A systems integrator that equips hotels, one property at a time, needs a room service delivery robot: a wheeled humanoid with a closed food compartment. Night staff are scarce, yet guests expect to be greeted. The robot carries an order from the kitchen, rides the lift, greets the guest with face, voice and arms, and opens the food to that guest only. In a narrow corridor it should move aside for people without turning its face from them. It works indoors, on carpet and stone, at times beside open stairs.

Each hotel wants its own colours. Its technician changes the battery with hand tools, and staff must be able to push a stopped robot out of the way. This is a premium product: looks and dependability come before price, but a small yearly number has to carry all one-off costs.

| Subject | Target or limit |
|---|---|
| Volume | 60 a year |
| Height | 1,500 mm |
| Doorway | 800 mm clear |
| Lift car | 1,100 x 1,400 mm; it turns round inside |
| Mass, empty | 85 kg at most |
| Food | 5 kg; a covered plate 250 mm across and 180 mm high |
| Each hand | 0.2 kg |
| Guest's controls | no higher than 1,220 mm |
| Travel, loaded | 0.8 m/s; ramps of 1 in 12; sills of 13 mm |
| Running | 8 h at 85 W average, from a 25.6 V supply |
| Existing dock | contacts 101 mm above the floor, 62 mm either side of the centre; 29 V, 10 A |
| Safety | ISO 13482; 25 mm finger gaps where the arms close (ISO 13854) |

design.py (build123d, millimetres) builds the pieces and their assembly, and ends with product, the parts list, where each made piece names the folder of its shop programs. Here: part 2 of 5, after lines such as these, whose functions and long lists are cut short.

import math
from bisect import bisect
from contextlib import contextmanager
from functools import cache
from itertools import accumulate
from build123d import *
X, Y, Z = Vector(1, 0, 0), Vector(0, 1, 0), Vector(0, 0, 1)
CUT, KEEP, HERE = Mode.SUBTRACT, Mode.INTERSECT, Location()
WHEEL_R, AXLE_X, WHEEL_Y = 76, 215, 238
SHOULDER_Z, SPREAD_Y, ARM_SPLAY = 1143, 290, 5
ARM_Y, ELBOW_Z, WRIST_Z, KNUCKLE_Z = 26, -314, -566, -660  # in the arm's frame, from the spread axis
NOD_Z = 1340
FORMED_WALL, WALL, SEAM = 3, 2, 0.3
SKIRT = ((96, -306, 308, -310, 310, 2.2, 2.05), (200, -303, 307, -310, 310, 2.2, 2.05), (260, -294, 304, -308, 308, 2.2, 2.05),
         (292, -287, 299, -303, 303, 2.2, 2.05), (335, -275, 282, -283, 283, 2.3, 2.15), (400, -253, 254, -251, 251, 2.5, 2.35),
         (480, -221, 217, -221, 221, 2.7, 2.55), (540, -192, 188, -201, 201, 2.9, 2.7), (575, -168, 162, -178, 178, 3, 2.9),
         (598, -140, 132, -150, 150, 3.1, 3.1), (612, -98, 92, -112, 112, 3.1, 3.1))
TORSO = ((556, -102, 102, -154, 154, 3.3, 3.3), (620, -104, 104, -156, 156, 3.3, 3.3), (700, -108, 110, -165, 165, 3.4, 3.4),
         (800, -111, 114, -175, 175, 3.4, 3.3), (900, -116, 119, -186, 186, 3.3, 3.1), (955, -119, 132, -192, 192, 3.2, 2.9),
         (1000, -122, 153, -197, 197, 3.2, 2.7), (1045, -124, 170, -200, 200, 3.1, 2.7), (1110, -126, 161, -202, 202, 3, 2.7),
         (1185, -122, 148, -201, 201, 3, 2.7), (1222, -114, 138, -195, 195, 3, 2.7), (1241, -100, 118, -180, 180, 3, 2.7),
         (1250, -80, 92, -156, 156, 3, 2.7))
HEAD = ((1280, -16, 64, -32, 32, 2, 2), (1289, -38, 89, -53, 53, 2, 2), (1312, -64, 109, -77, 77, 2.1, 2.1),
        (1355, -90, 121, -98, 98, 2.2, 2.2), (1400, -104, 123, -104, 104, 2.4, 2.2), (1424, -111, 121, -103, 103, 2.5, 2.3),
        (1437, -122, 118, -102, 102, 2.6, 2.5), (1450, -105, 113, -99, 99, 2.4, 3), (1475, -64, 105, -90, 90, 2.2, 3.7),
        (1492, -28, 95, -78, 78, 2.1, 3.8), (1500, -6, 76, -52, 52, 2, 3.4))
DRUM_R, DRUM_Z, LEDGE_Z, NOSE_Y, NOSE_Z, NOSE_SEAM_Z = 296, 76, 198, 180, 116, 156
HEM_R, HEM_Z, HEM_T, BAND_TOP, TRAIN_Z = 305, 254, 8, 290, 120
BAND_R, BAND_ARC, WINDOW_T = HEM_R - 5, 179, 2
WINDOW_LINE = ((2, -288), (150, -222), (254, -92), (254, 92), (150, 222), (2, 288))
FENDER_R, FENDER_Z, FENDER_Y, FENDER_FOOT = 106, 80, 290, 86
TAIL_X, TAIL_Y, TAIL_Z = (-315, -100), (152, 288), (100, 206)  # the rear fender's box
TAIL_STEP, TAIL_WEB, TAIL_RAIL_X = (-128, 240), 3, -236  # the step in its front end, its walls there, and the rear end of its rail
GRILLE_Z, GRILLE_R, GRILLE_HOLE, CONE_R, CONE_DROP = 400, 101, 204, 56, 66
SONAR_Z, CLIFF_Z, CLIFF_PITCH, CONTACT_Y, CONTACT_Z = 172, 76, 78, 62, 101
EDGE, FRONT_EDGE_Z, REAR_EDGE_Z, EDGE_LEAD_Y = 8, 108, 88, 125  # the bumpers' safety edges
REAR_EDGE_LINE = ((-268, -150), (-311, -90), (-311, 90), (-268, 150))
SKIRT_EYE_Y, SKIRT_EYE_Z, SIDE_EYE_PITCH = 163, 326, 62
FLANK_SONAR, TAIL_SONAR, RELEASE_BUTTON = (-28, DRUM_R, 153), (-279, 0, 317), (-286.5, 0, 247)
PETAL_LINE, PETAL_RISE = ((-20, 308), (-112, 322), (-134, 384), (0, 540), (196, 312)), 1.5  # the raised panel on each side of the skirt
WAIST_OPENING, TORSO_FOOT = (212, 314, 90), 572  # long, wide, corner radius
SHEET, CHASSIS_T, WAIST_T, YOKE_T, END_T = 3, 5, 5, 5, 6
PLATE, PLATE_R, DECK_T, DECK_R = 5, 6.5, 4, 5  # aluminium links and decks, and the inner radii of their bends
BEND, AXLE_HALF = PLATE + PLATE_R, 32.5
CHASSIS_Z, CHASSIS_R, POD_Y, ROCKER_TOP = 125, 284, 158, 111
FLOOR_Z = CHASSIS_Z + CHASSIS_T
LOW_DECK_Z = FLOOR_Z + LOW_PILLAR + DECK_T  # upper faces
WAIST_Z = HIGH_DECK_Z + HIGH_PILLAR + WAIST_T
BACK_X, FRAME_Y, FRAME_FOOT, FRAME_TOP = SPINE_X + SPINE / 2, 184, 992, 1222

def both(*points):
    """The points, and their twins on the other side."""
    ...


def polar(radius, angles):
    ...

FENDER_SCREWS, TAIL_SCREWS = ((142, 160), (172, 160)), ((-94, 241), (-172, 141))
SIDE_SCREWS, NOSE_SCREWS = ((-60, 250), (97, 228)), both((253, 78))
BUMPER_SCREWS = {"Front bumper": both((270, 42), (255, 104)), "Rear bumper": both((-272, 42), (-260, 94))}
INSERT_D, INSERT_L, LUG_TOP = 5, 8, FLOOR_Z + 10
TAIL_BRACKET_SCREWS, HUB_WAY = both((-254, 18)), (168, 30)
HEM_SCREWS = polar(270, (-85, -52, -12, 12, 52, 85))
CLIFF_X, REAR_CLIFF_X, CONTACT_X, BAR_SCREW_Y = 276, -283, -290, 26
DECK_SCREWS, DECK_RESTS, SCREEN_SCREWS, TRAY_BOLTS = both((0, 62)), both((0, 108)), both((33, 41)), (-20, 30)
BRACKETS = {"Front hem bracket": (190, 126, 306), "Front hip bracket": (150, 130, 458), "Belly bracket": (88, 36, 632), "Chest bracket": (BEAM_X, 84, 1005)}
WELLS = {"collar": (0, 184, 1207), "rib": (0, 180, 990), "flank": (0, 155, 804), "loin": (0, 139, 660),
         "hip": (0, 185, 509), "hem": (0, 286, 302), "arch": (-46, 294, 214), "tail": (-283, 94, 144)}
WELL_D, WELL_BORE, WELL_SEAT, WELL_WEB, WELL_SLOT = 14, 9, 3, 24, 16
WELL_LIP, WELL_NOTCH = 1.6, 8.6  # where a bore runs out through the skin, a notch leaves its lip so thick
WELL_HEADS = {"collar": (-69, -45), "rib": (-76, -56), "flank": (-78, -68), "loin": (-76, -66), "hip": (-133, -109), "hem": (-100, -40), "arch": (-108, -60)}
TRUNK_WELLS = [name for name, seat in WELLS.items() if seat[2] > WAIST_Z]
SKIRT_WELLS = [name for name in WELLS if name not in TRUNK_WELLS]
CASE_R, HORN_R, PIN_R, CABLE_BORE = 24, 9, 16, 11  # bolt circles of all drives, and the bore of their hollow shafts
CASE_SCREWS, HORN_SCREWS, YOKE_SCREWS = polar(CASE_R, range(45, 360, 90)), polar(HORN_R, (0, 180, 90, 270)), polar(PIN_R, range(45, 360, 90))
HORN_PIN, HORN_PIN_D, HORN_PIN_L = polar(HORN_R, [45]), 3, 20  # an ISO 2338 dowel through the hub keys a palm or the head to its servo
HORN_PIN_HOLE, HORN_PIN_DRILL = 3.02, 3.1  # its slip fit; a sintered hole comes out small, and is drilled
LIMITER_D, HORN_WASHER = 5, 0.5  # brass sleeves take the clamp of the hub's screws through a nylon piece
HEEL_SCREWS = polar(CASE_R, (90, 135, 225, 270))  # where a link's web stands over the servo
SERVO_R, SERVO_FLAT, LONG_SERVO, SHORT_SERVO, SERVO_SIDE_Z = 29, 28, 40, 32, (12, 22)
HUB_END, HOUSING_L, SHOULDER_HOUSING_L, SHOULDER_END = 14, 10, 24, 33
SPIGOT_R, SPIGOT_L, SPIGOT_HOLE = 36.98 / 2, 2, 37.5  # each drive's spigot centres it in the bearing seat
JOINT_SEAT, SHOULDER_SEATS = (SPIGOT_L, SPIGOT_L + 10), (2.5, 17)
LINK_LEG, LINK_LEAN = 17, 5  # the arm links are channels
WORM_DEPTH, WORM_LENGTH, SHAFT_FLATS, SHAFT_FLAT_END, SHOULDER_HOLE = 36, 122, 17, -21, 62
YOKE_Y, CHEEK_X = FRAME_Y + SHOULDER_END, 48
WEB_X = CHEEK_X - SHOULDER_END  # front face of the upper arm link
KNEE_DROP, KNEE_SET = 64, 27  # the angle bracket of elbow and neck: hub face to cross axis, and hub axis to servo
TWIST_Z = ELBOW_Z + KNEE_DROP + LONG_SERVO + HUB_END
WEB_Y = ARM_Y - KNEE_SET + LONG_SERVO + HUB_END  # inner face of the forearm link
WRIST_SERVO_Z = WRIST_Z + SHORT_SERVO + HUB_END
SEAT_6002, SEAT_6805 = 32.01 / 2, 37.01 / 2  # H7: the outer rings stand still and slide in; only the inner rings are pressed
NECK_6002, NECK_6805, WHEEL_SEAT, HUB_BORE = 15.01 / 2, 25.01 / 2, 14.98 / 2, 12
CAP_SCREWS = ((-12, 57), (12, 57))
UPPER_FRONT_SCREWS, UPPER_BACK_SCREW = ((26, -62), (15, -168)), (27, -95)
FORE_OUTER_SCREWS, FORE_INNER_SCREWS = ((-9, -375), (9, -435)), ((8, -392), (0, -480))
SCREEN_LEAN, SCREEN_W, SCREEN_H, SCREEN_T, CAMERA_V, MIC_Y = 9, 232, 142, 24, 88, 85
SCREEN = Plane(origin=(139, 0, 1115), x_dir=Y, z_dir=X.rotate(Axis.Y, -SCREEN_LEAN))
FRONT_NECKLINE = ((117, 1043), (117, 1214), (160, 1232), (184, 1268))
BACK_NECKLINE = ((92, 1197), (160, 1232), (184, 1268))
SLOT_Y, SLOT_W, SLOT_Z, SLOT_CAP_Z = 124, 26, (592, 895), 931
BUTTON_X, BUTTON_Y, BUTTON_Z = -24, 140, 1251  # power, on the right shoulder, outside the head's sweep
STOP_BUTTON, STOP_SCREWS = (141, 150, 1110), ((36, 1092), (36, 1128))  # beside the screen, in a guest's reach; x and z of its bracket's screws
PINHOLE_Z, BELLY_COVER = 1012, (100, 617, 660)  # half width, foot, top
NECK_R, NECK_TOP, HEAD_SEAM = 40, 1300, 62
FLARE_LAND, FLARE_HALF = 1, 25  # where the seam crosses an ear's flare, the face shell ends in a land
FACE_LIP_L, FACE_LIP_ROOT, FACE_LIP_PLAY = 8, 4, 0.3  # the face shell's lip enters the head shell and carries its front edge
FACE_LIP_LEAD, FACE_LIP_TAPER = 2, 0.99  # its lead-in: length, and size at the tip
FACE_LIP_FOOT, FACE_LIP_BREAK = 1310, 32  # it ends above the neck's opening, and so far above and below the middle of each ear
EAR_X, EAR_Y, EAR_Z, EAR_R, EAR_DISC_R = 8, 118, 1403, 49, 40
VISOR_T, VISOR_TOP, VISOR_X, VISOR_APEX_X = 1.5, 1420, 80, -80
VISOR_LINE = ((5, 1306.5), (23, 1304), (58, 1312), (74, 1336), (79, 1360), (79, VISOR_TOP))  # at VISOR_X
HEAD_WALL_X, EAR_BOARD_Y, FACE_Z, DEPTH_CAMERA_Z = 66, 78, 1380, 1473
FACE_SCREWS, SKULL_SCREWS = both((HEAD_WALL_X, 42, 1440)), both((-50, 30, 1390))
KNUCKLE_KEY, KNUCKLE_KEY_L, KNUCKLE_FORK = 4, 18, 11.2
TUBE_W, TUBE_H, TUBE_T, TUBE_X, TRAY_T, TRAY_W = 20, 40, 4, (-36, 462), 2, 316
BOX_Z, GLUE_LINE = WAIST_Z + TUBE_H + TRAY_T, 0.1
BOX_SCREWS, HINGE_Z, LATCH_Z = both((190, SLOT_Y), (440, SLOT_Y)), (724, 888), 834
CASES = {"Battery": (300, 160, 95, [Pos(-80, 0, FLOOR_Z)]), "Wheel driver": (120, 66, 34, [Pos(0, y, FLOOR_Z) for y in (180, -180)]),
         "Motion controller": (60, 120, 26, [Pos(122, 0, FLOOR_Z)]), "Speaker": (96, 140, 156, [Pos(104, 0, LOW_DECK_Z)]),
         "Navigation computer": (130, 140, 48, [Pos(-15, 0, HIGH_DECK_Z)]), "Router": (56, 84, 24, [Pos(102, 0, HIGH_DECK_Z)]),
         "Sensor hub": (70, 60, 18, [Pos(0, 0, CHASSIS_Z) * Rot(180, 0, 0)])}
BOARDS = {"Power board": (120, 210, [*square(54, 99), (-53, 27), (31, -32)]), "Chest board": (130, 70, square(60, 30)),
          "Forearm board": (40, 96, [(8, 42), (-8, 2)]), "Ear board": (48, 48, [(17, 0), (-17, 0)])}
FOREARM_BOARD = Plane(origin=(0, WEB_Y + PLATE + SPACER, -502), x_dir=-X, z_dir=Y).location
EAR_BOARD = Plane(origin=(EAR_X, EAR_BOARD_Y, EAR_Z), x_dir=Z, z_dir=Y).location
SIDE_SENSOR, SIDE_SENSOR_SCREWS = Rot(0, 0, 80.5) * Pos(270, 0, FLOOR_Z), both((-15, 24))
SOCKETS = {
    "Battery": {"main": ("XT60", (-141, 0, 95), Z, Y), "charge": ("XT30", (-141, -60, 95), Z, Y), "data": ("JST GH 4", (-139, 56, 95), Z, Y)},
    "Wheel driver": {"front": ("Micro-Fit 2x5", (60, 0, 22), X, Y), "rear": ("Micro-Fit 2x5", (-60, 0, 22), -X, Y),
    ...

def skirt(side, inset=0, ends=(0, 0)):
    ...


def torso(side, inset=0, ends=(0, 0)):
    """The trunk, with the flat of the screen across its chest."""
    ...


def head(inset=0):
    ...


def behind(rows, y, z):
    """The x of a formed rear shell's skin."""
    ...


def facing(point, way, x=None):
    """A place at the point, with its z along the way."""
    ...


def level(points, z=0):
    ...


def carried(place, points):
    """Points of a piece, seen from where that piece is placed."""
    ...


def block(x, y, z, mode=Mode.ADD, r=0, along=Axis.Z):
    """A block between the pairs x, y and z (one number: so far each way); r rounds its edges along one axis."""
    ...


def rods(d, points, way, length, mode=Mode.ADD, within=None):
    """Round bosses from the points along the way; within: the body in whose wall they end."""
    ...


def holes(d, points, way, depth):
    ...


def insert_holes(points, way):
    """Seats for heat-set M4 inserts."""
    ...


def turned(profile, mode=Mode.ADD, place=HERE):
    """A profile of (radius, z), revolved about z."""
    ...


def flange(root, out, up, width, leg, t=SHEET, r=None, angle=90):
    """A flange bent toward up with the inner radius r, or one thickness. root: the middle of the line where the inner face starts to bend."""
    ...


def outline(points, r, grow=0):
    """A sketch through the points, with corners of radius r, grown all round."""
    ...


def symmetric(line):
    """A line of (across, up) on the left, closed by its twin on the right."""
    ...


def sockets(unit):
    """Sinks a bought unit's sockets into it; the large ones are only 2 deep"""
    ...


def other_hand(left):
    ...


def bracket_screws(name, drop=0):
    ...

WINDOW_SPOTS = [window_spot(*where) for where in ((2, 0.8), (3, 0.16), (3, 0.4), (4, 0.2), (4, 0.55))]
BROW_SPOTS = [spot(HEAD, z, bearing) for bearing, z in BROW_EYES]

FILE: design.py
def make_tail_bracket():
    """Holds the rear sonar and the brake release behind their holes, so that the rear skirt comes off with no wires on it."""
    face, top = RELEASE_BUTTON[0], LOW_DECK_Z + 5
    with BuildPart() as bracket:
        block((face, -246), 26, (LOW_DECK_Z, top), r=4)
        block((face, face + 6), 18, (RELEASE_BUTTON[2] - 18, top - 1), r=3, along=Axis.X)
        block((TAIL_SONAR[0] + 7, TAIL_SONAR[0] + 13), 12, (LOW_DECK_Z, TAIL_SONAR[2]))
        rods(26, [TAIL_SONAR], X, 13)
        holes(20.4, [TAIL_SONAR], X, 13)
        holes(22.3, [RELEASE_BUTTON], X, 6)
        holes(4.5, level(TAIL_BRACKET_SCREWS, top), -Z, 5)
    return bracket.part


def make_stop_bracket():
    """Holds the stop button out through the chest shell, so that the shell has no wires on it; open toward the middle for the plug."""
    x, y, z = STOP_BUTTON
    with BuildPart() as bracket:
        rods(42, [STOP_BUTTON], -X, 81)
        block((30, 78), (y, FRAME_Y - PLATE), (z - 24, z + 24))
        holes(32, [(x - 6, y, z)], -X, 110)
        holes(22.3, [STOP_BUTTON], -X, 6)
        block((0, x - 29), (100, y), (z - 30, z + 30), CUT)
        insert_holes([(a, FRAME_Y - PLATE, b) for a, b in STOP_SCREWS], -Y)
    return bracket.part


def shell_bracket(name, room, bar=0):
    """Two posts on a bar, with pads that are bonded into a front shell; it is screwed to the frame from the open back."""
    x, y, z = BRACKETS[name]
    screws = bracket_screws(name)
    with BuildPart() as bracket:
        rods(28, screws, X, 200, within=room)
        add(Pos(-7, 0, 0) * room, mode=CUT)
        rods(16, screws, X, 200, within=room)
        if x < 0:
            rods(18, screws, X, 40 - x)
        block((x + bar, x + bar + 9), y, (z - 7, z + 7), r=2, along=Axis.Y)
        insert_holes(screws, X)
    return bracket.part


def make_front_hem_bracket():
    return shell_bracket("Front hem bracket", skirt(1, FORMED_WALL))


def make_front_hip_bracket():
    return shell_bracket("Front hip bracket", skirt(1, FORMED_WALL))


def make_belly_bracket():
    return shell_bracket("Belly bracket", torso(1, FORMED_WALL))


def make_chest_bracket():
    return shell_bracket("Chest bracket", torso(1, FORMED_WALL), 104)


def seam_web(name, side):
    """The web by which a well or a boss is bonded to the side wall of its shell."""
    x, y, z = WELLS[name]
    with BuildPart() as web:
        block((x, x + WELL_WEB * side), (y - 8, y + (40 if x > -100 else 14)), (z - 8, z + 8), r=5, along=Axis.X)
        add((torso if name in TRUNK_WELLS else skirt)(side, FORMED_WALL, (-1, -FORMED_WALL)), mode=KEEP)
    return web.part


def well_head(name, width, side=1):
    (back, front), (_, y, z) = WELL_HEADS[name], WELLS[name]
    with BuildSketch(Plane(((back + front) / 2, (y - 12) * side, z), X, Y * side), mode=Mode.PRIVATE) as slot:
        SlotCenterToCenter(front - back, width)
    return slot.sketch


def well_slots(names):
    for slot in [well_head(name, WELL_SLOT, side) for name in names if name in WELL_HEADS for side in (1, -1)]:
        extrude(slot, 40, both=True, mode=CUT)


def well_mouth(name):
    """The x from which on a well's bore is shut all round."""
    rows, (_, y, z) = TORSO if name in TRUNK_WELLS else SKIRT, WELLS[name]
    return round(behind(rows, y + WELL_BORE / 2 + WELL_LIP * (name in WELL_HEADS), z + 2), 1)


@cache
def make_left_well(name):
    """A tube from a screw's seat out through a rear shell, flush with its skin."""
    seat = Vector(WELLS[name])
    with BuildPart() as well:
        rods(WELL_D, [seat], -X, 200)
        if name in WELL_HEADS:
            extrude(well_head(name, WELL_SLOT - 1), 40)
        add((torso if name in TRUNK_WELLS else skirt)(-1), mode=KEEP)
        add(seam_web(name, -1))
        holes(4.5, [seat], -X, WELL_SEAT)
        holes(WELL_BORE, [seat - X * WELL_SEAT], -X, 200)
        if name in WELL_HEADS:
            with BuildSketch(Plane((well_mouth(name), seat.Y, seat.Z), X, Y)):
                SlotOverall(60, WELL_NOTCH, align=(Align.MAX, Align.CENTER))
            extrude(amount=WELL_D, mode=CUT)
    return well.part


def make_right_well(name):
    return other_hand(make_left_well(name))


@cache
def make_left_boss(name):
    with BuildPart() as boss:
        add(seam_web(name, 1))
        insert_holes([WELLS[name]], X)
    return boss.part


def make_right_boss(name):
    return other_hand(make_left_boss(name))


# ================================================================ base covers and skirt
def drum(foot):
    """The black base: a round wall, and a ledge that runs in to the lidar window."""
    turned(((0, foot), (DRUM_R - 5, foot), (DRUM_R - 2, NOSE_Z - 3), (DRUM_R, NOSE_Z - 1), (DRUM_R, LEDGE_Z - 4), (DRUM_R - 4, LEDGE_Z), (0, LEDGE_Z)))
    turned(((0, foot), (DRUM_R - 7.5, foot), (DRUM_R - 4.5, NOSE_Z - 2), (DRUM_R - 2.5, NOSE_Z),
            (DRUM_R - 2.5, LEDGE_Z - 5), (DRUM_R - 5, LEDGE_Z - 2.5), (0, LEDGE_Z - 2.5)), CUT)
    extrude(Plane.XY.offset(LEDGE_Z - 3) * outline([*WINDOW_LINE, (-200, 0)], 20, -7), 3, mode=CUT)


def make_nose_panel():
    with BuildPart() as nose:
        drum(DRUM_Z)
        block((150, 320), NOSE_Y - SEAM, (NOSE_Z, LEDGE_Z), KEEP)
        for x, y in NOSE_SCREWS:
            block((x - 8, 283), (y - 8, y + 8), (FLOOR_Z, LUG_TOP))
        insert_holes(level(NOSE_SCREWS, FLOOR_Z), Z)
        turned(((DRUM_R + 1, NOSE_SEAM_Z - 2), (DRUM_R - 0.8, NOSE_SEAM_Z), (DRUM_R + 1, NOSE_SEAM_Z + 2)), CUT)
        rods(28, [(DRUM_R, 0, SONAR_Z)], -X, 10)
        holes(20.4, [(DRUM_R, 0, SONAR_Z)], -X, 10)
        holes(9, both((250, 62, 146), (240, 140, 146)), X, 50)  # ports with no sensors behind them
    return nose.part


@cache
def make_left_side_panel():
    with BuildPart() as panel:
        drum(DRUM_Z)
        block((TAIL_X[1] + 2, 300), (NOSE_Y, 320), (0, LEDGE_Z), KEEP)
        x, y, z = WELLS["arch"]
        block((-120, x), 320, (FLOOR_Z + 12, LEDGE_Z), CUT)
        block((x, x + 12), (y - 18, y + 6), (LEDGE_Z - 2, z + 6), r=2, along=Axis.X)
        insert_holes([(x, y, z)], X)
        rods(28, [FLANK_SONAR], -Y, 10)
        holes(20.4, [FLANK_SONAR], -Y, 10)
        for x, y in SIDE_SCREWS:
            block((x - 5.5, x + 5.5), (y - 8, math.sqrt((DRUM_R - 0.5) ** 2 - (abs(x) + 5.5) ** 2)), (FLOOR_Z, LUG_TOP))
        insert_holes(level(SIDE_SCREWS, FLOOR_Z), Z)
        holes(2 * (FENDER_R + SEAM), [(AXLE_X, 0, FENDER_Z)], Y, 320)
        with Locations(*(SIDE_SENSOR * Pos(20, y * SIDE_EYE_PITCH / 2, 16) for y in (1, -1))):
            Box(20, 20, 20, mode=CUT)
    return panel.part


def make_right_side_panel():
    return other_hand(make_left_side_panel())


@cache
def make_left_front_fender():
    """Screwed from below like all covers of the base; it slides off outward with its wheel."""
    wide, axle = FENDER_Y - NOSE_Y, facing((AXLE_X, NOSE_Y, FENDER_Z), Y)
    with BuildPart() as fender:
        turned(((0, 0), (FENDER_R, 0), (FENDER_R, wide - 18), (FENDER_R - 8, wide), (0, wide)), place=axle)
        fillet(fender.edges().filter_by(GeomType.CIRCLE), 3)
        turned(((0, 2.5), (FENDER_R - 2.5, 2.5), (FENDER_R - 2.5, wide - 18.5), (FENDER_R - 9.6, wide - 2.5), (0, wide - 2.5)), CUT, axle)
        split(bisect_by=Plane.XY.offset(FENDER_FOOT))
        holes(46, [(AXLE_X, NOSE_Y, WHEEL_R)], Y, 3)
        block((FENDER_SCREWS[0][0] - 9, AXLE_X), (FENDER_SCREWS[0][1] - 8, NOSE_Y + 1), (FLOOR_Z, LUG_TOP))
        insert_holes(level(FENDER_SCREWS, FLOOR_Z), Z)
    return fender.part


def make_right_front_fender():
    return other_hand(make_left_front_fender())


def tail(inset):
    """The rear fender as a solid: level on top, and rounded down behind the wheel."""
    with BuildPart() as solid:
        block((TAIL_X[0] + inset, TAIL_X[1]), (TAIL_Y[0] + inset, TAIL_Y[1] - inset), (TAIL_Z[0], TAIL_Z[1] - inset))
        fillet(solid.edges().filter_by(Axis.Y).group_by(Axis.Z)[-1].sort_by(Axis.X)[0], 92 - inset)
        crown = [e for e in solid.edges() - solid.edges().filter_by(Axis.Y) if e.center().Z > TAIL_Z[0] + 1 and e.center().X < TAIL_X[1] - 1]
        fillet(crown, 8 - inset)
    return solid.part


@cache
def make_left_rear_fender():
    """It stands on the chassis with a foot ahead of the wheel and a rail beside it, and has a screw in each."""
    (step_x, step_y), ((foot_x, foot_y), (_, rail_y)) = TAIL_STEP, TAIL_SCREWS
    with BuildPart() as walls:  # they shut its front end and brace the foot
        block((step_x - TAIL_WEB, step_x), TAIL_Y, (FLOOR_Z, TAIL_Z[1]))
        block((step_x - TAIL_WEB, TAIL_X[1]), (step_y, step_y + TAIL_WEB), (FLOOR_Z, TAIL_Z[1]))
        add(tail(1), mode=KEEP)
    with BuildPart() as fender:
        add(tail(0))
        add(tail(2.5), mode=CUT)
        block((-256, 0), (0, 200), (0, FLOOR_Z), CUT)
        block((step_x, 0), (0, step_y), (0, 220), CUT)  # way for the motor's lead
        add(walls.part)
        block((TAIL_RAIL_X, step_x), (rail_y - 8, TAIL_Y[0] + 1), (FLOOR_Z, LUG_TOP))
        block((step_x - TAIL_WEB, foot_x + 9), (foot_y - 8, foot_y + 8), (FLOOR_Z, LUG_TOP))
        insert_holes(level(TAIL_SCREWS, FLOOR_Z), Z)
    return fender.part


def make_right_rear_fender():
    return other_hand(make_left_rear_fender())


def make_front_bumper():
    """Four ribs hand a knock straight to the steel axle beam; the screws only carry its weight."""
    top, screws = NOSE_Z - SEAM, BUMPER_SCREWS["Front bumper"]
    with BuildPart() as ribs:
        for _, y in screws:
            block((AXLE_X + AXLE_HALF, DRUM_R), (y - 6, y + 6), (CLIFF_Z + 13 if abs(y) < CLIFF_PITCH else 62, CHASSIS_Z))
        turned(((0, 58), (DRUM_R, 58), (DRUM_R, top - 1), (CHASSIS_R, top - 1), (CHASSIS_R, CHASSIS_Z), (0, CHASSIS_Z)), KEEP)
    with BuildPart() as bumper:
        turned(((DRUM_R - 7, top - 3), (DRUM_R, top - 3), (DRUM_R, top), (DRUM_R - 7, top)))
        block((150, 320), 135, (0, 200), KEEP)
        turned(((DRUM_R - 2, 58), (DRUM_R + 2, 58), (DRUM_R + 2, top - 2), (DRUM_R + 0.5, top), (DRUM_R - 2, top)))
        block((150, 320), NOSE_Y - 6, (0, 200), KEEP)
        for y in (-CLIFF_PITCH, 0, CLIFF_PITCH):
            block((260, 320), (y - 12, y + 12), (30, CLIFF_Z + 12), CUT, 11, Axis.X)
        add(ribs.part)
        insert_holes(level(screws, CHASSIS_Z), -Z)
        rods(9, both((CLIFF_X, BAR_SCREW_Y, CLIFF_Z)), X, 19)
        holes(2.3, both((CLIFF_X, BAR_SCREW_Y, CLIFF_Z)), X, 9)
        block((DRUM_R - 10, 320), 1.8, (FRONT_EDGE_Z - 2, top), CUT)  # way for the safety edge's lead
    return bumper.part


def make_front_safety_edge():
    with BuildPart() as strip:
        with BuildSketch(Plane.XZ.rotated((0, 0, -34))) as section:
            with Locations((DRUM_R + 2 + EDGE / 2, FRONT_EDGE_Z)):
                Rectangle(EDGE, EDGE)
            fillet(section.vertices().group_by(Axis.X)[-1], 3)
        revolve(axis=Axis.Z, revolution_arc=68)
    return strip.part


def rear_ledge(grow=0):
    """The ledge that carries the rear safety edge out past the charging contacts."""
    return Plane.XY.offset(REAR_EDGE_Z - EDGE / 2) * outline([*REAR_EDGE_LINE, (-200, 200), (-200, -200)], 30, grow)


def make_rear_bumper():
    """Four jaws lie under the chassis plate and butt against its edge."""
    foot, top, screws = REAR_EDGE_Z - EDGE / 2, TRAIN_Z - 1, BUMPER_SCREWS["Rear bumper"]
    with BuildPart() as jaws:
        for _, y in screws:
            block((-320, -250), (y - 7, y + 7), (CONTACT_Z + 12, FLOOR_Z))
        for x, y, z in both(WELLS["tail"]):
            block((-320, x + 11), (y - 7, y + 7), (REAR_EDGE_Z, FLOOR_Z))
            block((x, x + 11), (y - 7, y + 7), (FLOOR_Z, z + 7))
        turned(((0, foot), (304, foot), (304, top - 1), (299, top - 1), (299, FLOOR_Z), (304, FLOOR_Z + 5), (304, 160), (CHASSIS_R + 0.1, 160),
                (CHASSIS_R + 0.1, CHASSIS_Z), (0, CHASSIS_Z)), KEEP)
    with BuildPart() as bumper:
        extrude(rear_ledge(), EDGE)
        holes(608, [(0, 0, foot)], Z, EDGE)
        turned(((302, foot), (306, foot), (306, top), (294, top), (294, top - 3), (302, top - 3)))
        block((-320, -150), TAIL_Y[0] - 1, (0, 200), KEEP)
        for side in (1, -1):
            block((-316, -291), ((CONTACT_Y - 24) * side, (CONTACT_Y + 24) * side), (CONTACT_Z - 8.3, top), r=3)
            block((-320, -280), ((CONTACT_Y - 15.3) * side, (CONTACT_Y + 15.3) * side), (CONTACT_Z - 8.3, CONTACT_Z + 8.3), CUT)
            block((-303, REAR_CLIFF_X), ((BAR_SCREW_Y - 4.5) * side, (BAR_SCREW_Y + 4.5) * side), (CLIFF_Z - 4.5, REAR_EDGE_Z + 1))
        add(jaws.part)
        insert_holes(level(screws, CHASSIS_Z), -Z)
        insert_holes(both(WELLS["tail"]), X)
        rods(9, both((CONTACT_X, BAR_SCREW_Y, CONTACT_Z)), -X, 13)
        holes(2.3, both((CONTACT_X, BAR_SCREW_Y, CONTACT_Z), (REAR_CLIFF_X, BAR_SCREW_Y, CLIFF_Z)), -X, 9)
        holes(12.3, [(CONTACT_X, 0, CONTACT_Z)], -X, 20)
        block((-300, -270), (EDGE_LEAD_Y - 2, EDGE_LEAD_Y + 2), (foot, REAR_EDGE_Z + 2), CUT)  # way for the safety edge's lead
    return bumper.part


def make_rear_safety_edge():
    with BuildPart() as strip:
        extrude(rear_ledge(EDGE), EDGE)
        fillet(strip.edges() - strip.edges().filter_by(Axis.Z), 3)
        extrude(rear_ledge(), EDGE, mode=CUT)
        block((-330, -250), TAIL_Y[0] - 6, (0, 200), KEEP)
    return strip.part


def make_lidar_window():
    with BuildPart() as window:
        extrude(outline([*WINDOW_LINE, (-200, 0)], 20), HEM_Z - LEDGE_Z - 2 * SEAM)
        extrude(outline([*WINDOW_LINE, (-200, 0)], 20, -WINDOW_T), HEM_Z - LEDGE_Z, mode=CUT)
        for end, corner in (WINDOW_LINE[:2], WINDOW_LINE[:-3:-1]):
            along = (Vector(corner) - Vector(end)).normalized()
            with Locations(facing(Vector(end) + along * 20, Z, along)):
                Box(40, 40, 200, align=(Align.MAX, Align.CENTER, Align.CENTER), mode=CUT)
        split(bisect_by=Plane.YZ.offset(8))
        for place in WINDOW_SPOTS:
            for side in (1, -1):
                (x, y, z), way = place.position, Plane(place).z_dir
                holes(4, [(x, y * side, z - LEDGE_Z)], -Vector(way.X, way.Y * side), WINDOW_T)
    return window.part


def make_window_cleat():
    with BuildPart() as cleat:
        block((-4, 14), 4, (-8, 0))
        block((11, 14), 10, (-8, 0))
        holes(2.3, [(0, 0)], -Z, 8)
    return cleat.part


def make_hem_ring():
    with BuildPart() as ring:
        with BuildSketch():
            Circle(HEM_R)
            Circle(244, mode=CUT)
        extrude(amount=HEM_T)
        split(bisect_by=Plane.YZ.offset(1))
        holes(4, HEM_SCREWS, Z, HEM_T)
    return ring.part


def make_hem_band():
    with BuildPart() as band:
        with BuildSketch(Plane.XZ.rotated((0, 0, -BAND_ARC / 2))):
            with Locations((BAND_R, 0)):
                Rectangle(SHEET, BAND_TOP - HEM_Z - HEM_T, align=Align.MIN)
        revolve(axis=Axis.Z, revolution_arc=BAND_ARC)
    return band.part


def waist_opening(grow=0):
    length, width, r = WAIST_OPENING
    with BuildSketch() as opening:
        RectangleRounded(length + 2 * grow, width + 2 * grow, r + grow)
    return opening.sketch


def wheel_arch(side):
    y0, y1, top = (TAIL_Y[0] - 0.8) * side, (TAIL_Y[1] + 0.8) * side, TAIL_Z[1] + 0.8
    return outline([(y0, 60), (y1, 60), (y1, top), (y0, top)], 8.8)


def skirt_shell(side, foot):
    add(skirt(side))
    add(skirt(side, FORMED_WALL, (-1, -FORMED_WALL)), mode=CUT)
    block((SEAM * side, 400 * side), 400, (foot, 700), KEEP)
    extrude(Plane.XY.offset(500) * waist_opening(), 200, mode=CUT)


def make_front_skirt():
    with BuildPart() as shell:
        skirt_shell(1, BAND_TOP + 0.6)
        holes(GRILLE_HOLE, [(0, 0, GRILLE_Z)], X, 320)
        holes(21, both((0, SKIRT_EYE_Y, SKIRT_EYE_Z)), X, 320)
    return shell.part


def make_rear_skirt():
    with BuildPart() as shell:
        skirt_shell(-1, TRAIN_Z)
        for side in (1, -1):
            extrude(Plane.YZ * wheel_arch(side), -320, mode=CUT)
        well_slots(SKIRT_WELLS)
        holes(WELL_D + 0.5, both(WELLS["tail"]), -X, 40)
        holes(27, [(-250, 0, TAIL_SONAR[2])], -X, 60)
        holes(32, [(-250, 0, RELEASE_BUTTON[2])], -X, 60)
        holes(26, [(FLANK_SONAR[0], -320, FLANK_SONAR[2])], Y, 640)
    return shell.part


def make_sonar_horn():
    """Leads a side sonar's beam out through the rear skirt."""
    axis = facing(FLANK_SONAR, Y)
    with BuildPart() as horn:
        turned(((0, 8), (18, 8), (16, 18), (0, 18)), place=axis)
        add(skirt(-1), mode=CUT)
        turned(((0, 6), (12.7, 6), (12.7, 17), (0, 17)), place=axis)
        turned(((0, 6), (9, 6), (13, 18), (0, 18)), CUT, axis)
    return horn.part


@cache
def make_left_sensor_collar():
    """Blends a skirt sensor's barrel into the skirt; bonded on, as the formed sheet would web round it"""
    with BuildPart() as collar:
        turned(((10.5, 220), (19, 220), (12.5, 251), (10.5, 251)), place=facing((0, SKIRT_EYE_Y, SKIRT_EYE_Z), X))
        add(skirt(1, -GLUE_LINE), mode=CUT)
    return collar.part


def make_right_sensor_collar():
    return other_hand(make_left_sensor_collar())


@cache
def make_left_petal(side):  # bonded on, as the formed sheet would blur its crease
    with BuildPart() as petal:
        extrude(Plane.XZ.offset(-150) * outline(PETAL_LINE, 36), -200)
        block((SEAM * side, 400 * side), 400, (0, 700), KEEP)
        add(skirt(side, -PETAL_RISE, (0, PETAL_RISE)), mode=KEEP)
        add(skirt(side, -2 * GLUE_LINE), mode=CUT)
    return petal.part


def make_right_petal(side):
    return other_hand(make_left_petal(side))


def waist_trim(side):
    """A rubber strip along the skirt's cut edge round the waist."""
    with BuildPart() as trim:
        extrude(Plane.XY.offset(TORSO_FOOT) * (waist_opening(9) - waist_opening()), 60)
        block((SEAM * side, 200 * side), 200, (0, 700), KEEP)
        add(skirt(side, -1.5 - GLUE_LINE, (0, 1.5)), mode=KEEP)
        add(skirt(side, -GLUE_LINE), mode=CUT)
    return trim.part


def make_front_waist_trim():
    return waist_trim(1)


def make_rear_waist_trim():
    return waist_trim(-1)


def make_speaker_grille():
    """An open grid under the cloth, with a duct back to the loudspeaker."""
    length, _, height, (place,) = CASES["Speaker"]
    cone, centre = place.position + (length / 2 + 0.5, 0, height - CONE_DROP), [(120, 0, GRILLE_Z)]
    run = Vector(250, 0, GRILLE_Z) - cone

    def duct(r):
        return Solid.extrude(Face(Wire.make_circle(r, Plane(origin=cone, z_dir=X))), run * 1.6)

    with BuildPart() as tube:
        add(duct(CONE_R + 2) & skirt(1))
        add(duct(CONE_R), mode=CUT)
    with BuildPart() as grille:
        rods(2 * GRILLE_R + 14, centre, X, 200, within=skirt(1, FORMED_WALL))
        rods(2 * GRILLE_R, centre, X, 200, within=skirt(1, -1))
        add(skirt(1, FORMED_WALL + 1.5), mode=CUT)
        rods(2 * GRILLE_R - 5, centre, X, 200, CUT, skirt(1, 1))
        grid = [(0, 0), *(p for k in (1, 2) for p in polar(18 * k, range(0, 360, 60 // k)))]
        holes(16, [(120, y, GRILLE_Z + z) for y, z in grid], X, 200)  # 39% of the cone's area
        add(tube.part)
    return grille.part


def make_grille_cloth():
    with BuildPart() as cloth:
        rods(2 * GRILLE_R - 6, [(120, 0, GRILLE_Z)], X, 200, within=skirt(1, -1.5, (0, 1.5)))
        add(skirt(1, -1), mode=CUT)
    return cloth.part


# ================================================================ trunk
def neckline(side, grow=0):
    """What the shoulder deck, and in front the screen, take out of a shell of the trunk."""
    return outline(symmetric([*(FRONT_NECKLINE if side > 0 else BACK_NECKLINE), (184, 1320)]), 11, grow)


def tray_slot(side, grow=0):
    with BuildSketch() as slot:
        with Locations((SLOT_Y * side, sum(SLOT_Z) / 2)):
            SlotOverall(SLOT_Z[1] - SLOT_Z[0] + 2 * grow, SLOT_W + 2 * grow, rotation=90)
    return slot.sketch


def trunk_shell(side):
    add(torso(side))
    add(torso(side, FORMED_WALL, (-1, -FORMED_WALL)), mode=CUT)
    block((SEAM * side, 300 * side), 300, (TORSO_FOOT, 1300), KEEP)
    extrude(Plane.YZ * neckline(side), 200 * side, mode=CUT)
    holes(SHOULDER_HOLE, [(0, -220, SHOULDER_Z)], Y, 440)


def make_chest_shell():
    with BuildPart() as shell:
        trunk_shell(1)
        for side in (1, -1):
            extrude(Plane.YZ * tray_slot(side), 200, mode=CUT)
        holes(35, both((0, SLOT_Y, SLOT_CAP_Z)), X, 200)
        holes(7, [(0, 0, PINHOLE_Z)], X, 200)
        holes(43, [(0, *STOP_BUTTON[1:])], X, 200)
    return shell.part


def make_back_shell():
    with BuildPart() as shell:
        trunk_shell(-1)
        well_slots(TRUNK_WELLS)
    return shell.part


def make_belly_cover():
    half, foot, top = BELLY_COVER
    with BuildPart() as cover:
        block((20, 200), half, (foot, top), r=8, along=Axis.X)
        add(Pos(1.5, 0, 0) * torso(1), mode=KEEP)
        add(torso(1), mode=CUT)
    return cover.part

@cache
def make_left_slot_liner():
    """The white channel over a tray arm, with the round cap above it."""
    cap, room = [(20, SLOT_Y, SLOT_CAP_Z)], torso(1, FORMED_WALL)
    with BuildPart() as rim:
        block((20, 200), (SLOT_Y - 21, SLOT_Y + 8), (SLOT_Z[0] + 70, SLOT_CAP_Z + 24), r=8, along=Axis.X)
        add(room, mode=KEEP)
        rods(34, cap, X, 180, within=torso(1, -0.6))
        add(Pos(-3, 0, 0) * room, mode=CUT)
    with BuildPart() as groove:
        extrude(Plane.YZ.offset(20) * tray_slot(1, -2.2), 180)
        add(Pos(-9, 0, 0) * room, mode=CUT)
    with BuildPart() as liner:
        extrude(Plane.YZ.offset(20) * tray_slot(1, -0.5), 180)
        add(torso(1, -0.6), mode=KEEP)
        add(Pos(-12, 0, 0) * room, mode=CUT)
        add(rim.part)
        add(groove.part, mode=CUT)
        split(bisect_by=Plane.XY.offset(WAIST_Z + TUBE_H + 1))
        holes(14, [(20, SLOT_Y, LATCH_Z)], X, 180)  # way for the lock's lead
    return liner.part


def make_right_slot_liner():
    return other_hand(make_left_slot_liner())


def crown(inset):
    """The top of the trunk, arched from chest to back."""
    with BuildPart() as top:
        with BuildSketch(Plane.XZ):
            with BuildLine():
                back = TangentArc((-10, 1249 - inset), (-135, 1196 - inset), tangent=(-1, 0))
                front = TangentArc((-10, 1249 - inset), (150, 1216 - inset), tangent=(1, 0))
                Polyline(back @ 1, (-135, 1187 - inset), (150, 1187 - inset), front @ 1)
            make_face()
        extrude(amount=220, both=True)
        add(torso(0, inset, (0, -inset)), mode=KEEP)
    return top.part


def make_shoulder_deck():
    buttons = [(BUTTON_X, -BUTTON_Y, BUTTON_Z)]
    with BuildPart() as between:
        for side in (1, -1):
            extrude(Plane.YZ * neckline(side, -0.6), 200 * side)
    with BuildPart() as deck:
        add(crown(0))
        add(crown(2.5), mode=CUT)
        add(between.part, mode=KEEP)
        rods(2 * NECK_R + 10, [(0, 0, 1242)], Z, 10)
        holes(2 * NECK_R - 3, [(0, 0, 1230)], Z, 30)
        holes(2 * NECK_R + 0.4, [(0, 0, 1246)], Z, 10)
        rods(42, buttons, -Z, 6)
        holes(22.3, buttons, -Z, 10)
        holes(32, [Vector(p) - Z * 6 for p in buttons], -Z, 4)
        rods(10, level(DECK_SCREWS + DECK_RESTS, FRAME_TOP), Z, 25.5)
        holes(2.7, level(DECK_SCREWS, FRAME_TOP), Z, 12)
        holes(12.3, carried(SCREEN.location, [(0, CAMERA_V + 3, 1)]), -SCREEN.z_dir, 5)
        holes(5, carried(SCREEN.location, [(y, CAMERA_V + 3, 1) for y in (MIC_Y, -MIC_Y)]), -SCREEN.z_dir, 5)
        for side in (1, -1):
            turned(((5, -1), (7, -1), (7, 0.6), (5, 0.6)), place=SCREEN.location * Pos(MIC_Y * side, CAMERA_V + 3))
            for x in range(-104, -60, 7):  # vents
                block((x, x + 2.5), (12 * side, 80 * side), (1205, 1260), CUT, 1)
        block((68, 72), 12, (1230, 1260), CUT, 1.5)
    return deck.part


def make_neck_sleeve():
    with BuildPart() as sleeve:
        turned(((NECK_R - 1.5, 0), (NECK_R - 0.4, 0), (NECK_R, 0.4), (NECK_R, NECK_TOP - 1246), (NECK_R - 1.5, NECK_TOP - 1246)))
    return sleeve.part


# ================================================================ head
def visor_outline(grow=0):
    with BuildSketch() as shape:
        Polygon(*symmetric(VISOR_LINE), align=None)
        fillet(shape.vertices().sort_by(Axis.Y)[:-2], 45)
        fillet(shape.vertices().group_by(Axis.Y)[-1], 9)
        if grow:
            offset(amount=grow)
    return shape.sketch


def visor_cone(grow=0):
    """The visor's outline, spreading from a point in the back of the head, so that the edges of visor and rebate stand nearly square to the skin."""
    face = (Plane.YZ.offset(VISOR_X) * visor_outline(grow)).face()
    with BuildPart() as cone:
        loft([scale(face, by, about=(VISOR_APEX_X, 0, VISOR_TOP), mode=Mode.PRIVATE).face() for by in (0.9, 1.4)], ruled=True)
    return cone.part


@cache
def skull():
    """The whole head shell: hollow, with a boss for each ear and an opening in which the neck nods."""
    ears = [facing((EAR_X, 0, EAR_Z), Y * side) for side in (1, -1)]
    with BuildPart() as boss:  # it flares out, and so blends into the helmet
        with BuildSketch(Plane.XZ):
            with BuildLine():
                flare = ThreePointArc((EAR_R + 1, EAR_Y), (EAR_R + 7.5, 99), (EAR_R + 19, 83))
                Polyline(flare @ 1, (0, 83), (0, EAR_Y), flare @ 0)
            make_face()
        revolve(axis=Axis.Z)
    with BuildPart() as shell:
        add(head())
        for ear in ears:
            add(ear * boss.part)
        add(head(WALL), mode=CUT)
        for ear in ears:
            turned(((0, 78), (EAR_R + 7, 78), (EAR_R - 1, EAR_Y - WALL), (EAR_R - 3, EAR_Y - WALL), (EAR_R - 3, EAR_Y), (0, EAR_Y)), CUT, ear)
        block(59, NECK_R + 2, (1260, 1318), CUT, NECK_R)
        block((0, HEAD_SEAM), NECK_R + 1, (1260, 1303), CUT)
    return shell.part


def make_head_shell():
    with BuildPart() as ridge:
        block((-140, EAR_X - EAR_R - 2), 120, (1435.5, 1438.5))
        add(head(-1.5), mode=KEEP)
        add(head(1), mode=CUT)
    with BuildPart() as shell:
        add(skull())
        add(ridge.part)
        split(bisect_by=Plane.YZ.offset(HEAD_SEAM - SEAM), keep=Keep.BOTTOM)
        rods(10, SKULL_SCREWS, -X, 80, within=head(1))
        holes(3.2, SKULL_SCREWS, -X, 3)
        holes(6.5, [Vector(p) - X * 2.5 for p in SKULL_SCREWS], -X, 80)
        for z in range(1400, 1424, 6):  # vents under the ridge
            block((-130, -70), 34, (z, z + 2.5), CUT, 1, Axis.X)
    return shell.part


def face_lip(seam):
    """An arch under the crown and a tongue in each cheek, drawn straight back from the seam."""
    outside, inside = (section(head(inset + FACE_LIP_PLAY), seam) for inset in (WALL, 2 * WALL))
    with BuildPart() as root:
        block((HEAD_SEAM, HEAD_SEAM + FACE_LIP_ROOT), EAR_Y, (FACE_LIP_FOOT, HEAD[-1][0]))
        add(head(1), mode=KEEP)
    with BuildPart() as lip:
        extrude(outside, FACE_LIP_L, dir=-X)
        end = lip.faces().sort_by(Axis.X)[0]
        tip = scale(end, FACE_LIP_TAPER, about=end.center(), mode=Mode.PRIVATE).face()
        loft([end, Pos(-FACE_LIP_LEAD, 0) * tip], ruled=True)
        split(bisect_by=Plane.XY.offset(FACE_LIP_FOOT))
        add(root.part)
        extrude(inside, 2 * FACE_LIP_L, both=True, mode=CUT)
        block(100, EAR_Y, (EAR_Z - FACE_LIP_BREAK, EAR_Z + FACE_LIP_BREAK), CUT)
    return lip.part


def make_face_shell():
    ahead = Plane.YZ.offset(HEAD_SEAM)
    lip = face_lip(ahead)
    with BuildPart() as rebate:
        add(visor_cone(4))
        add(visor_cone(-6), mode=CUT)
        add(head(VISOR_T), mode=KEEP)
        add(head(VISOR_T + 2), mode=CUT)
    with BuildPart() as brow:
        extrude(ahead * outline(symmetric(((50, 1458), (64, 1436), (84, 1436), (72, 1488))), 5), 80)
        add(head(-1.5), mode=KEEP)
        add(head(1), mode=CUT)
    with BuildPart() as peak:  # the lip over the visor
        block((HEAD_SEAM, 140), 72, (VISOR_TOP + 1.5, VISOR_TOP + 6.5), r=2, along=Axis.X)
        add(head(-3), mode=KEEP)
        add(head(1), mode=CUT)
    with BuildPart() as shell:
        add(skull())
        split(bisect_by=ahead)
        block((HEAD_SEAM, HEAD_SEAM + FLARE_LAND), EAR_Y, (EAR_Z - FLARE_HALF, EAR_Z + FLARE_HALF), CUT)
        extrude(shell.faces().filter_by(Plane.YZ).group_by(Axis.X)[1], FLARE_LAND, dir=-X)
        add(visor_cone(0.4), mode=CUT)
        add(rebate.part)
        add([brow.part, peak.part])
        add(lip)
        rods(8, FACE_SCREWS, X, 70, within=head(1))
        holes(2.3, FACE_SCREWS, X, 9)
        with Locations(*BROW_SPOTS):
            Cylinder(6.15, 10, mode=CUT)
    return shell.part


def make_visor():
    with BuildPart() as visor:
        add(visor_cone())
        add(head(), mode=KEEP)
        add(head(VISOR_T), mode=CUT)
    return visor.part


def make_ear_ring():
    with BuildPart() as ring:
        with BuildSketch():
            Circle(EAR_R)
            Circle(EAR_DISC_R + 0.1, mode=CUT)
        extrude(amount=3)
    return ring.part


def make_ear_disc():
    with BuildPart() as disc:
        with BuildSketch():
            Circle(EAR_DISC_R)
        extrude(amount=3)
    return disc.part


def make_head_frame():
    hub, shelf = SHORT_SERVO + HUB_END - KNEE_SET, 1378
    ear_screws = carried(EAR_BOARD, BOARDS["Ear board"][2])
    with BuildPart() as frame:
        cheek = [(-20, NOD_Z - 20), (24, NOD_Z - 20), (HEAD_WALL_X - 1, NOD_Z + 10), (HEAD_WALL_X - 1, shelf + 3), (-44, shelf + 3)]
        extrude(Plane.XZ.offset(-hub) * outline(cheek, 2), -PLATE)
        block((-50, HEAD_WALL_X), EAR_BOARD_Y - 4, (shelf, shelf + 3), r=20)
        block((HEAD_WALL_X - 3, HEAD_WALL_X), 54, (FACE_Z - 32, DEPTH_CAMERA_Z + 10), r=6, along=Axis.X)
        block((-50, -40), 38, (shelf, shelf + 18))
        for side in (1, -1):
            block((EAR_X - 9, EAR_X + 9), ((EAR_BOARD_Y - 8) * side, (EAR_BOARD_Y - 4) * side), (shelf, EAR_Z + 24))
            rods(6.5, [(p.X, p.Y * side, p.Z) for p in ear_screws], -Y * side, 10)
            holes(2.3, [(p.X, p.Y * side, p.Z) for p in ear_screws], -Y * side, 10)
        holes(CABLE_BORE, [(0, hub, NOD_Z)], Y, PLATE)
        holes(LIMITER_D - 0.05, [(x, hub, NOD_Z + z) for x, z in HORN_SCREWS], Y, PLATE)
        holes(HORN_PIN_HOLE, [(-x, hub, NOD_Z - z) for z, x in HORN_PIN], Y, PLATE)
        holes(2.3, SKULL_SCREWS, X, 10)
        holes(3.4, FACE_SCREWS + both((HEAD_WALL_X, 46, FACE_Z + 20), (HEAD_WALL_X, 30, DEPTH_CAMERA_Z)), -X, 3)
        mouths = [Vector(HEAD_WALL_X, 0, FACE_Z) + mouth for _, mouth, _, _ in SOCKETS["Face display"].values()]
        holes(15, [*mouths, (HEAD_WALL_X, 0, DEPTH_CAMERA_Z)], -X, 3)
    return frame.part


# ================================================================ joint parts
RIB = (SHOULDER_SEATS[0] + 7.05, SHOULDER_SEATS[1])  # between the outer rings, with 0.05 of float
SHOULDER_HOUSING = ((19, 0), (29, 0), (29, SHOULDER_HOUSING_L - 0.5), (28.5, SHOULDER_HOUSING_L), (19, SHOULDER_HOUSING_L), (SEAT_6805, SHOULDER_HOUSING_L - 0.5),
                    (SEAT_6805, RIB[1]), (16.5, RIB[1]), (16.5, RIB[0]), (SEAT_6805, RIB[0]), (SEAT_6805, 0.5))
SHOULDER_SHAFT = ((5.5, -52), (7.2, -52), (8, -51.2), (8, -44), (7.2, -44), (7.2, -41.5), (9.5, -41.5), (10, -41), (10, -4.5), (12, -4.5),
                  (NECK_6805, -4), (NECK_6805, SHOULDER_HOUSING_L),
                  (13.75, SHOULDER_HOUSING_L), (13.75, 27), (20, 27), (20, SHOULDER_END), (8.9, SHOULDER_END), (8.9, 35.5), (8.4, 36), (5.5, 36))
SHOULDER_SPACER = ((12.55, 0), (14.2, 0), (14.2, PLATE + SHOULDER_SEATS[0]), (12.55, PLATE + SHOULDER_SEATS[0]))
LIP = (JOINT_SEAT[1] + 0.02, HUB_END - 0.5)
JOINT_HOUSING = ((19, 0), (SERVO_R, 0), (SERVO_R, 9.5), (28.5, HOUSING_L), (20, HOUSING_L), (20, LIP[1]), (16.75, LIP[1]), (16.75, LIP[0]), (SEAT_6805, LIP[0]),
                 (SEAT_6805, 0.5))
JOINT_HUB = ((HUB_BORE / 2, 2), (12, 2), (NECK_6805, 2.5), (NECK_6805, JOINT_SEAT[1]), (14.25, JOINT_SEAT[1]), (14.25, 12.3), (16, 12.3), (16, HUB_END),
             (HUB_BORE / 2, HUB_END))
BORE_LINER = ((4.75, 2), (5.95, 2), (5.95, HUB_END - 0.2), (5.4, HUB_END - 0.2), (5.4, HUB_END + PLATE), (4.75, HUB_END + PLATE))


def make_shoulder_housing():  # seats for two 6805 bearings
    with BuildPart() as housing:
        turned(SHOULDER_HOUSING)
        holes(4.5, CASE_SCREWS, Z, SHOULDER_HOUSING_L)
    return housing.part


def make_shoulder_shaft():  # two flats take the torque, and a spring pin hands it to the yoke; the tail is threaded M16 x 1
    with BuildPart() as shaft:
        turned(SHOULDER_SHAFT)
        for side in (1, -1):
            block(12, (SHAFT_FLATS / 2 * side, 12 * side), (-42, SHAFT_FLAT_END), CUT)
        holes(4, level([*YOKE_SCREWS, (PIN_R, 0)], SHOULDER_END), -Z, 6)
    return shaft.part


def make_shoulder_spacer():  # the shaft's nut clamps sleeve, spacers and inner rings as one stack
    with BuildPart() as spacer:
        turned(SHOULDER_SPACER)
    return spacer.part


def make_joint_housing():  # seat for a double-row 3805 bearing, shut in between the lip and the servo's spigot
    with BuildPart() as housing:
        turned(JOINT_HOUSING)
        holes(4.5, CASE_SCREWS, Z, HOUSING_L)
    return housing.part


def make_joint_hub():
    with BuildPart() as hub:
        turned(JOINT_HUB)
        holes(3.4, HORN_SCREWS, Z, HUB_END)
        holes(HORN_PIN_D, HORN_PIN, Z, HUB_END)
    return hub.part


def make_bore_liner():
    """Shut in between a servo's output and the link; its nose pilots the link, and keeps the cable off the link's edge."""
    with BuildPart() as liner:
        turned(BORE_LINER)
    return liner.part


@cache
def make_left_shoulder_yoke():
    """An angle from the swing shaft to the spread shaft; its origin lies where the two axes cross."""
    foot = YOKE_Y - SPREAD_Y
    with BuildPart() as yoke:
        base = [(-34, -23), (CHEEK_X - 8, -23), (CHEEK_X - 8, 23), (20, 23), (20, 65), (-20, 65), (-34, 23)]
        with BuildSketch(Plane.XZ.offset(-foot)) as plate:
            Polygon(*base, align=None)
            fillet(plate.vertices().filter_by_position(Axis.X, -40, 30), 5)
        extrude(amount=-YOKE_T)
        flange((CHEEK_X - YOKE_T, foot + YOKE_T, 0), X, Y, 46, -foot - 2 * YOKE_T, YOKE_T)
        rods(46, [(CHEEK_X, 0, 0)], X, YOKE_T)
        holes(18, [(0, foot, 0)], Y, YOKE_T)
        holes(18, [(CHEEK_X, 0, 0)], X, YOKE_T)
        holes(4.5, [(x, foot, z) for x, z in YOKE_SCREWS], Y, YOKE_T)
        holes(4.5, [(CHEEK_X, y, z) for y, z in YOKE_SCREWS], X, YOKE_T)
        holes(4, [(0, foot, -PIN_R)], Y, YOKE_T)
        holes(4, [(CHEEK_X, 0, -PIN_R)], X, YOKE_T)
        holes(3.8, [(x, foot, z) for x, z in CAP_SCREWS], Y, YOKE_T)
        holes(5.5, [(-25, foot, z) for z in (6, -6)], Y, YOKE_T)  # for a cable tie
    return yoke.part


@cache
def make_left_upper_arm_link():
    back, heel = WEB_X - PLATE, TWIST_Z + BEND
    with BuildPart() as link:
        lean = Rot(LINK_LEAN, 0, 0)
        sides = [(p.Y, p.Z) for p in carried(lean, [(0, 29, -173), (0, 29, 29), (0, -29, 29), (0, -29, -173)])]
        with BuildSketch(Plane.YZ.offset(back)) as plate:
            Polygon(*sides, (-8, heel + 3), (60, heel + 3), (60, heel + 8), align=None)
            fillet(plate.vertices().sort_by(Axis.Y)[-2:], 23)
        extrude(amount=PLATE)
        for side in (1, -1):
            root, out = carried(lean, [(back, 32 * side, -84), (0, side, 0)])
            flange(root, out, -X, 172, LINK_LEG, PLATE, PLATE_R)
        flange((back, ARM_Y, heel), -Z, -X, 60, 31, PLATE, PLATE_R)
        holes(SPIGOT_HOLE, [(back, 0, 0)], X, PLATE)
        holes(4.5, [(back, y, z) for y, z in CASE_SCREWS], X, PLATE)
        holes(3.4, [(back, y, z) for y, z in UPPER_FRONT_SCREWS], X, PLATE)
        holes(3, [(back, *UPPER_BACK_SCREW)], X, PLATE)
        holes(4.5, [(x, ARM_Y + y, TWIST_Z) for x, y in HEEL_SCREWS], Z, PLATE)
        holes(13, [(0, ARM_Y, TWIST_Z)], Z, PLATE)  # the cable's slot runs right through the bend
        block((0, WEB_X), (ARM_Y - 6.5, ARM_Y + 6.5), (TWIST_Z, heel + 3), CUT)
    return link.part


def make_angle_bracket():
    """Joins a hub to the servo that lies across it, at the elbows and in the neck; its origin lies on the hub's face."""
    with BuildPart() as bracket:
        with BuildSketch():
            Circle(19)
            Rectangle(KNEE_SET - PLATE_R, 38, align=(Align.MIN, Align.CENTER))
        extrude(amount=PLATE)
        flange((KNEE_SET - PLATE_R, 0, PLATE), X, Z, 38, KNEE_DROP - BEND, PLATE, PLATE_R)
        rods(60, [(KNEE_SET, 0, KNEE_DROP)], X, PLATE)
        holes(CABLE_BORE, [(0, 0)], Z, PLATE)
        holes(3.4, HORN_SCREWS, Z, PLATE)
        holes(16, [(KNEE_SET, 0, KNEE_DROP)], X, PLATE)
        holes(4.5, [(KNEE_SET, y, KNEE_DROP + z) for y, z in CASE_SCREWS], X, PLATE)
    return bracket.part


def make_forearm_link():
    """Its origin lies on the elbow's hub; x runs down the arm, and z outward."""
    heel, inward = ELBOW_Z - WRIST_SERVO_Z - BEND, ARM_Y - WEB_Y
    board = [(p.X, p.Z) for p in carried(FOREARM_BOARD, BOARDS["Forearm board"][2])]
    with BuildPart() as link:
        with BuildSketch():
            Circle(24)
            Polygon(*[(x, -y) for y, x in symmetric(((24, 0), (24, heel - 14), (30, heel - 8), (30, heel)))], align=None)
        extrude(amount=PLATE)
        for side in (1, -1):
            flange((126, 27 * side, 0), Y * side, -Z, 104, LINK_LEG, PLATE, PLATE_R)
        flange((heel, 0, 0), X, -Z, 60, 46, PLATE, PLATE_R)
        holes(CABLE_BORE, [(0, 0)], Z, PLATE)
        holes(3.4, HORN_SCREWS + both(*((ELBOW_Z - z, x) for x, z in FORE_OUTER_SCREWS)), Z, PLATE)
        holes(3, list({*both(*((round(ELBOW_Z - z), round(x)) for x, z in [*FORE_INNER_SCREWS, *board]))}), Z, PLATE)
        holes(4.5, [(heel + PLATE_R, y, inward + z) for z, y in HEEL_SCREWS], X, PLATE)
        holes(16, [(heel + PLATE_R, 0, inward)], X, PLATE)
    return link.part


def make_shoulder_gearmotor():
    with BuildPart() as drive:
        rods(56, [(0, 0)], -Z, WORM_DEPTH)
        chamfer(drive.edges().filter_by(GeomType.CIRCLE), 1)
        block((0, 40), 28, (-WORM_DEPTH, 0))
        rods(34, [(40, 0, -WORM_DEPTH / 2)], X, WORM_LENGTH - 58)
        block((WORM_LENGTH - 18, WORM_LENGTH), 17, (-WORM_DEPTH + 1, -1), r=5, along=Axis.X)
        holes(28.1, [(0, 0)], -Z, WORM_DEPTH)
        turned(((15, 0), (SPIGOT_R, 0), (SPIGOT_R, PLATE + SPIGOT_L), (15, PLATE + SPIGOT_L)))
        holes(4, CASE_SCREWS, -Z, 12)
        sockets("Shoulder gearmotor")
    return drive.part


def make_shoulder_gearmotor_sleeve():
    with BuildPart() as sleeve:
        rods(28, [(0, 0)], -Z, WORM_DEPTH + 1)
        holes(20.04, [(0, 0)], -Z, WORM_DEPTH + 1)
        for side in (1, -1):
            block(7, ((SHAFT_FLATS / 2 + 0.03) * side, 11 * side), (-WORM_DEPTH - 1, -18))
    return sleeve.part


def make_servo(length):
    with BuildPart() as servo:
        turned(((7.05, 0), (SERVO_R, 0), (SERVO_R, length), (SPIGOT_R, length), (SPIGOT_R, length + SPIGOT_L), (16.75, length + SPIGOT_L), (16.75, length),
                (14.25, length), (14.25, length - 6), (7.05, length - 6)))
        block(SERVO_R, SERVO_FLAT, (0, 50), KEEP)
        holes(4, polar(CASE_R, range(0, 360, 45)), Z, 8)
        holes(4, level(CASE_SCREWS, length), -Z, 8)
        for side in (1, -1):
            holes(3, [(0, SERVO_FLAT * side, z) for z in SERVO_SIDE_Z], -Y * side, 7)
        sockets("Long servo")
    return servo.part


def make_servo_output(length):
    with BuildPart() as output:
        turned(((CABLE_BORE / 2, 0.5), (7, 0.5), (7, length - 6), (14.2, length - 6), (14.2, length + 2), (CABLE_BORE / 2, length + 2)))
        holes(3, level(HORN_SCREWS, length + 2), -Z, 7)
        holes(HORN_PIN_HOLE, level(HORN_PIN, length + 2), -Z, 4.5)
    return output.part


def make_finger_servo():
    with BuildPart() as servo:
        rods(12, [(-5, 0, 0)], X, 10)
        block(5, 6, (0, 18))
        rods(10, [(0, 0, 18)], Z, 14)
        holes(7.1, [(5, 0, 0)], -X, 10)
        holes(2, [(0, -6, 13)], Y, 12)
        sockets("Finger servo")
    return servo.part


def make_finger_servo_shaft():
    with BuildPart() as shaft:
        rods(7, [(-5.2, 0, 0)], X, 10.4)
        block(6, KNUCKLE_KEY / 2 + 0.02, KNUCKLE_KEY / 2 + 0.02, CUT)
    return shaft.part


def make_knuckle_key():
    """DIN 6880 key steel; a wide-headed screw in each end keeps it in its finger."""
    with BuildPart() as key:
        block(KNUCKLE_KEY_L / 2, KNUCKLE_KEY / 2, KNUCKLE_KEY / 2)
        for way in (X, -X):
            holes(2, [way * KNUCKLE_KEY_L / 2], -way, 5)
    return key.part
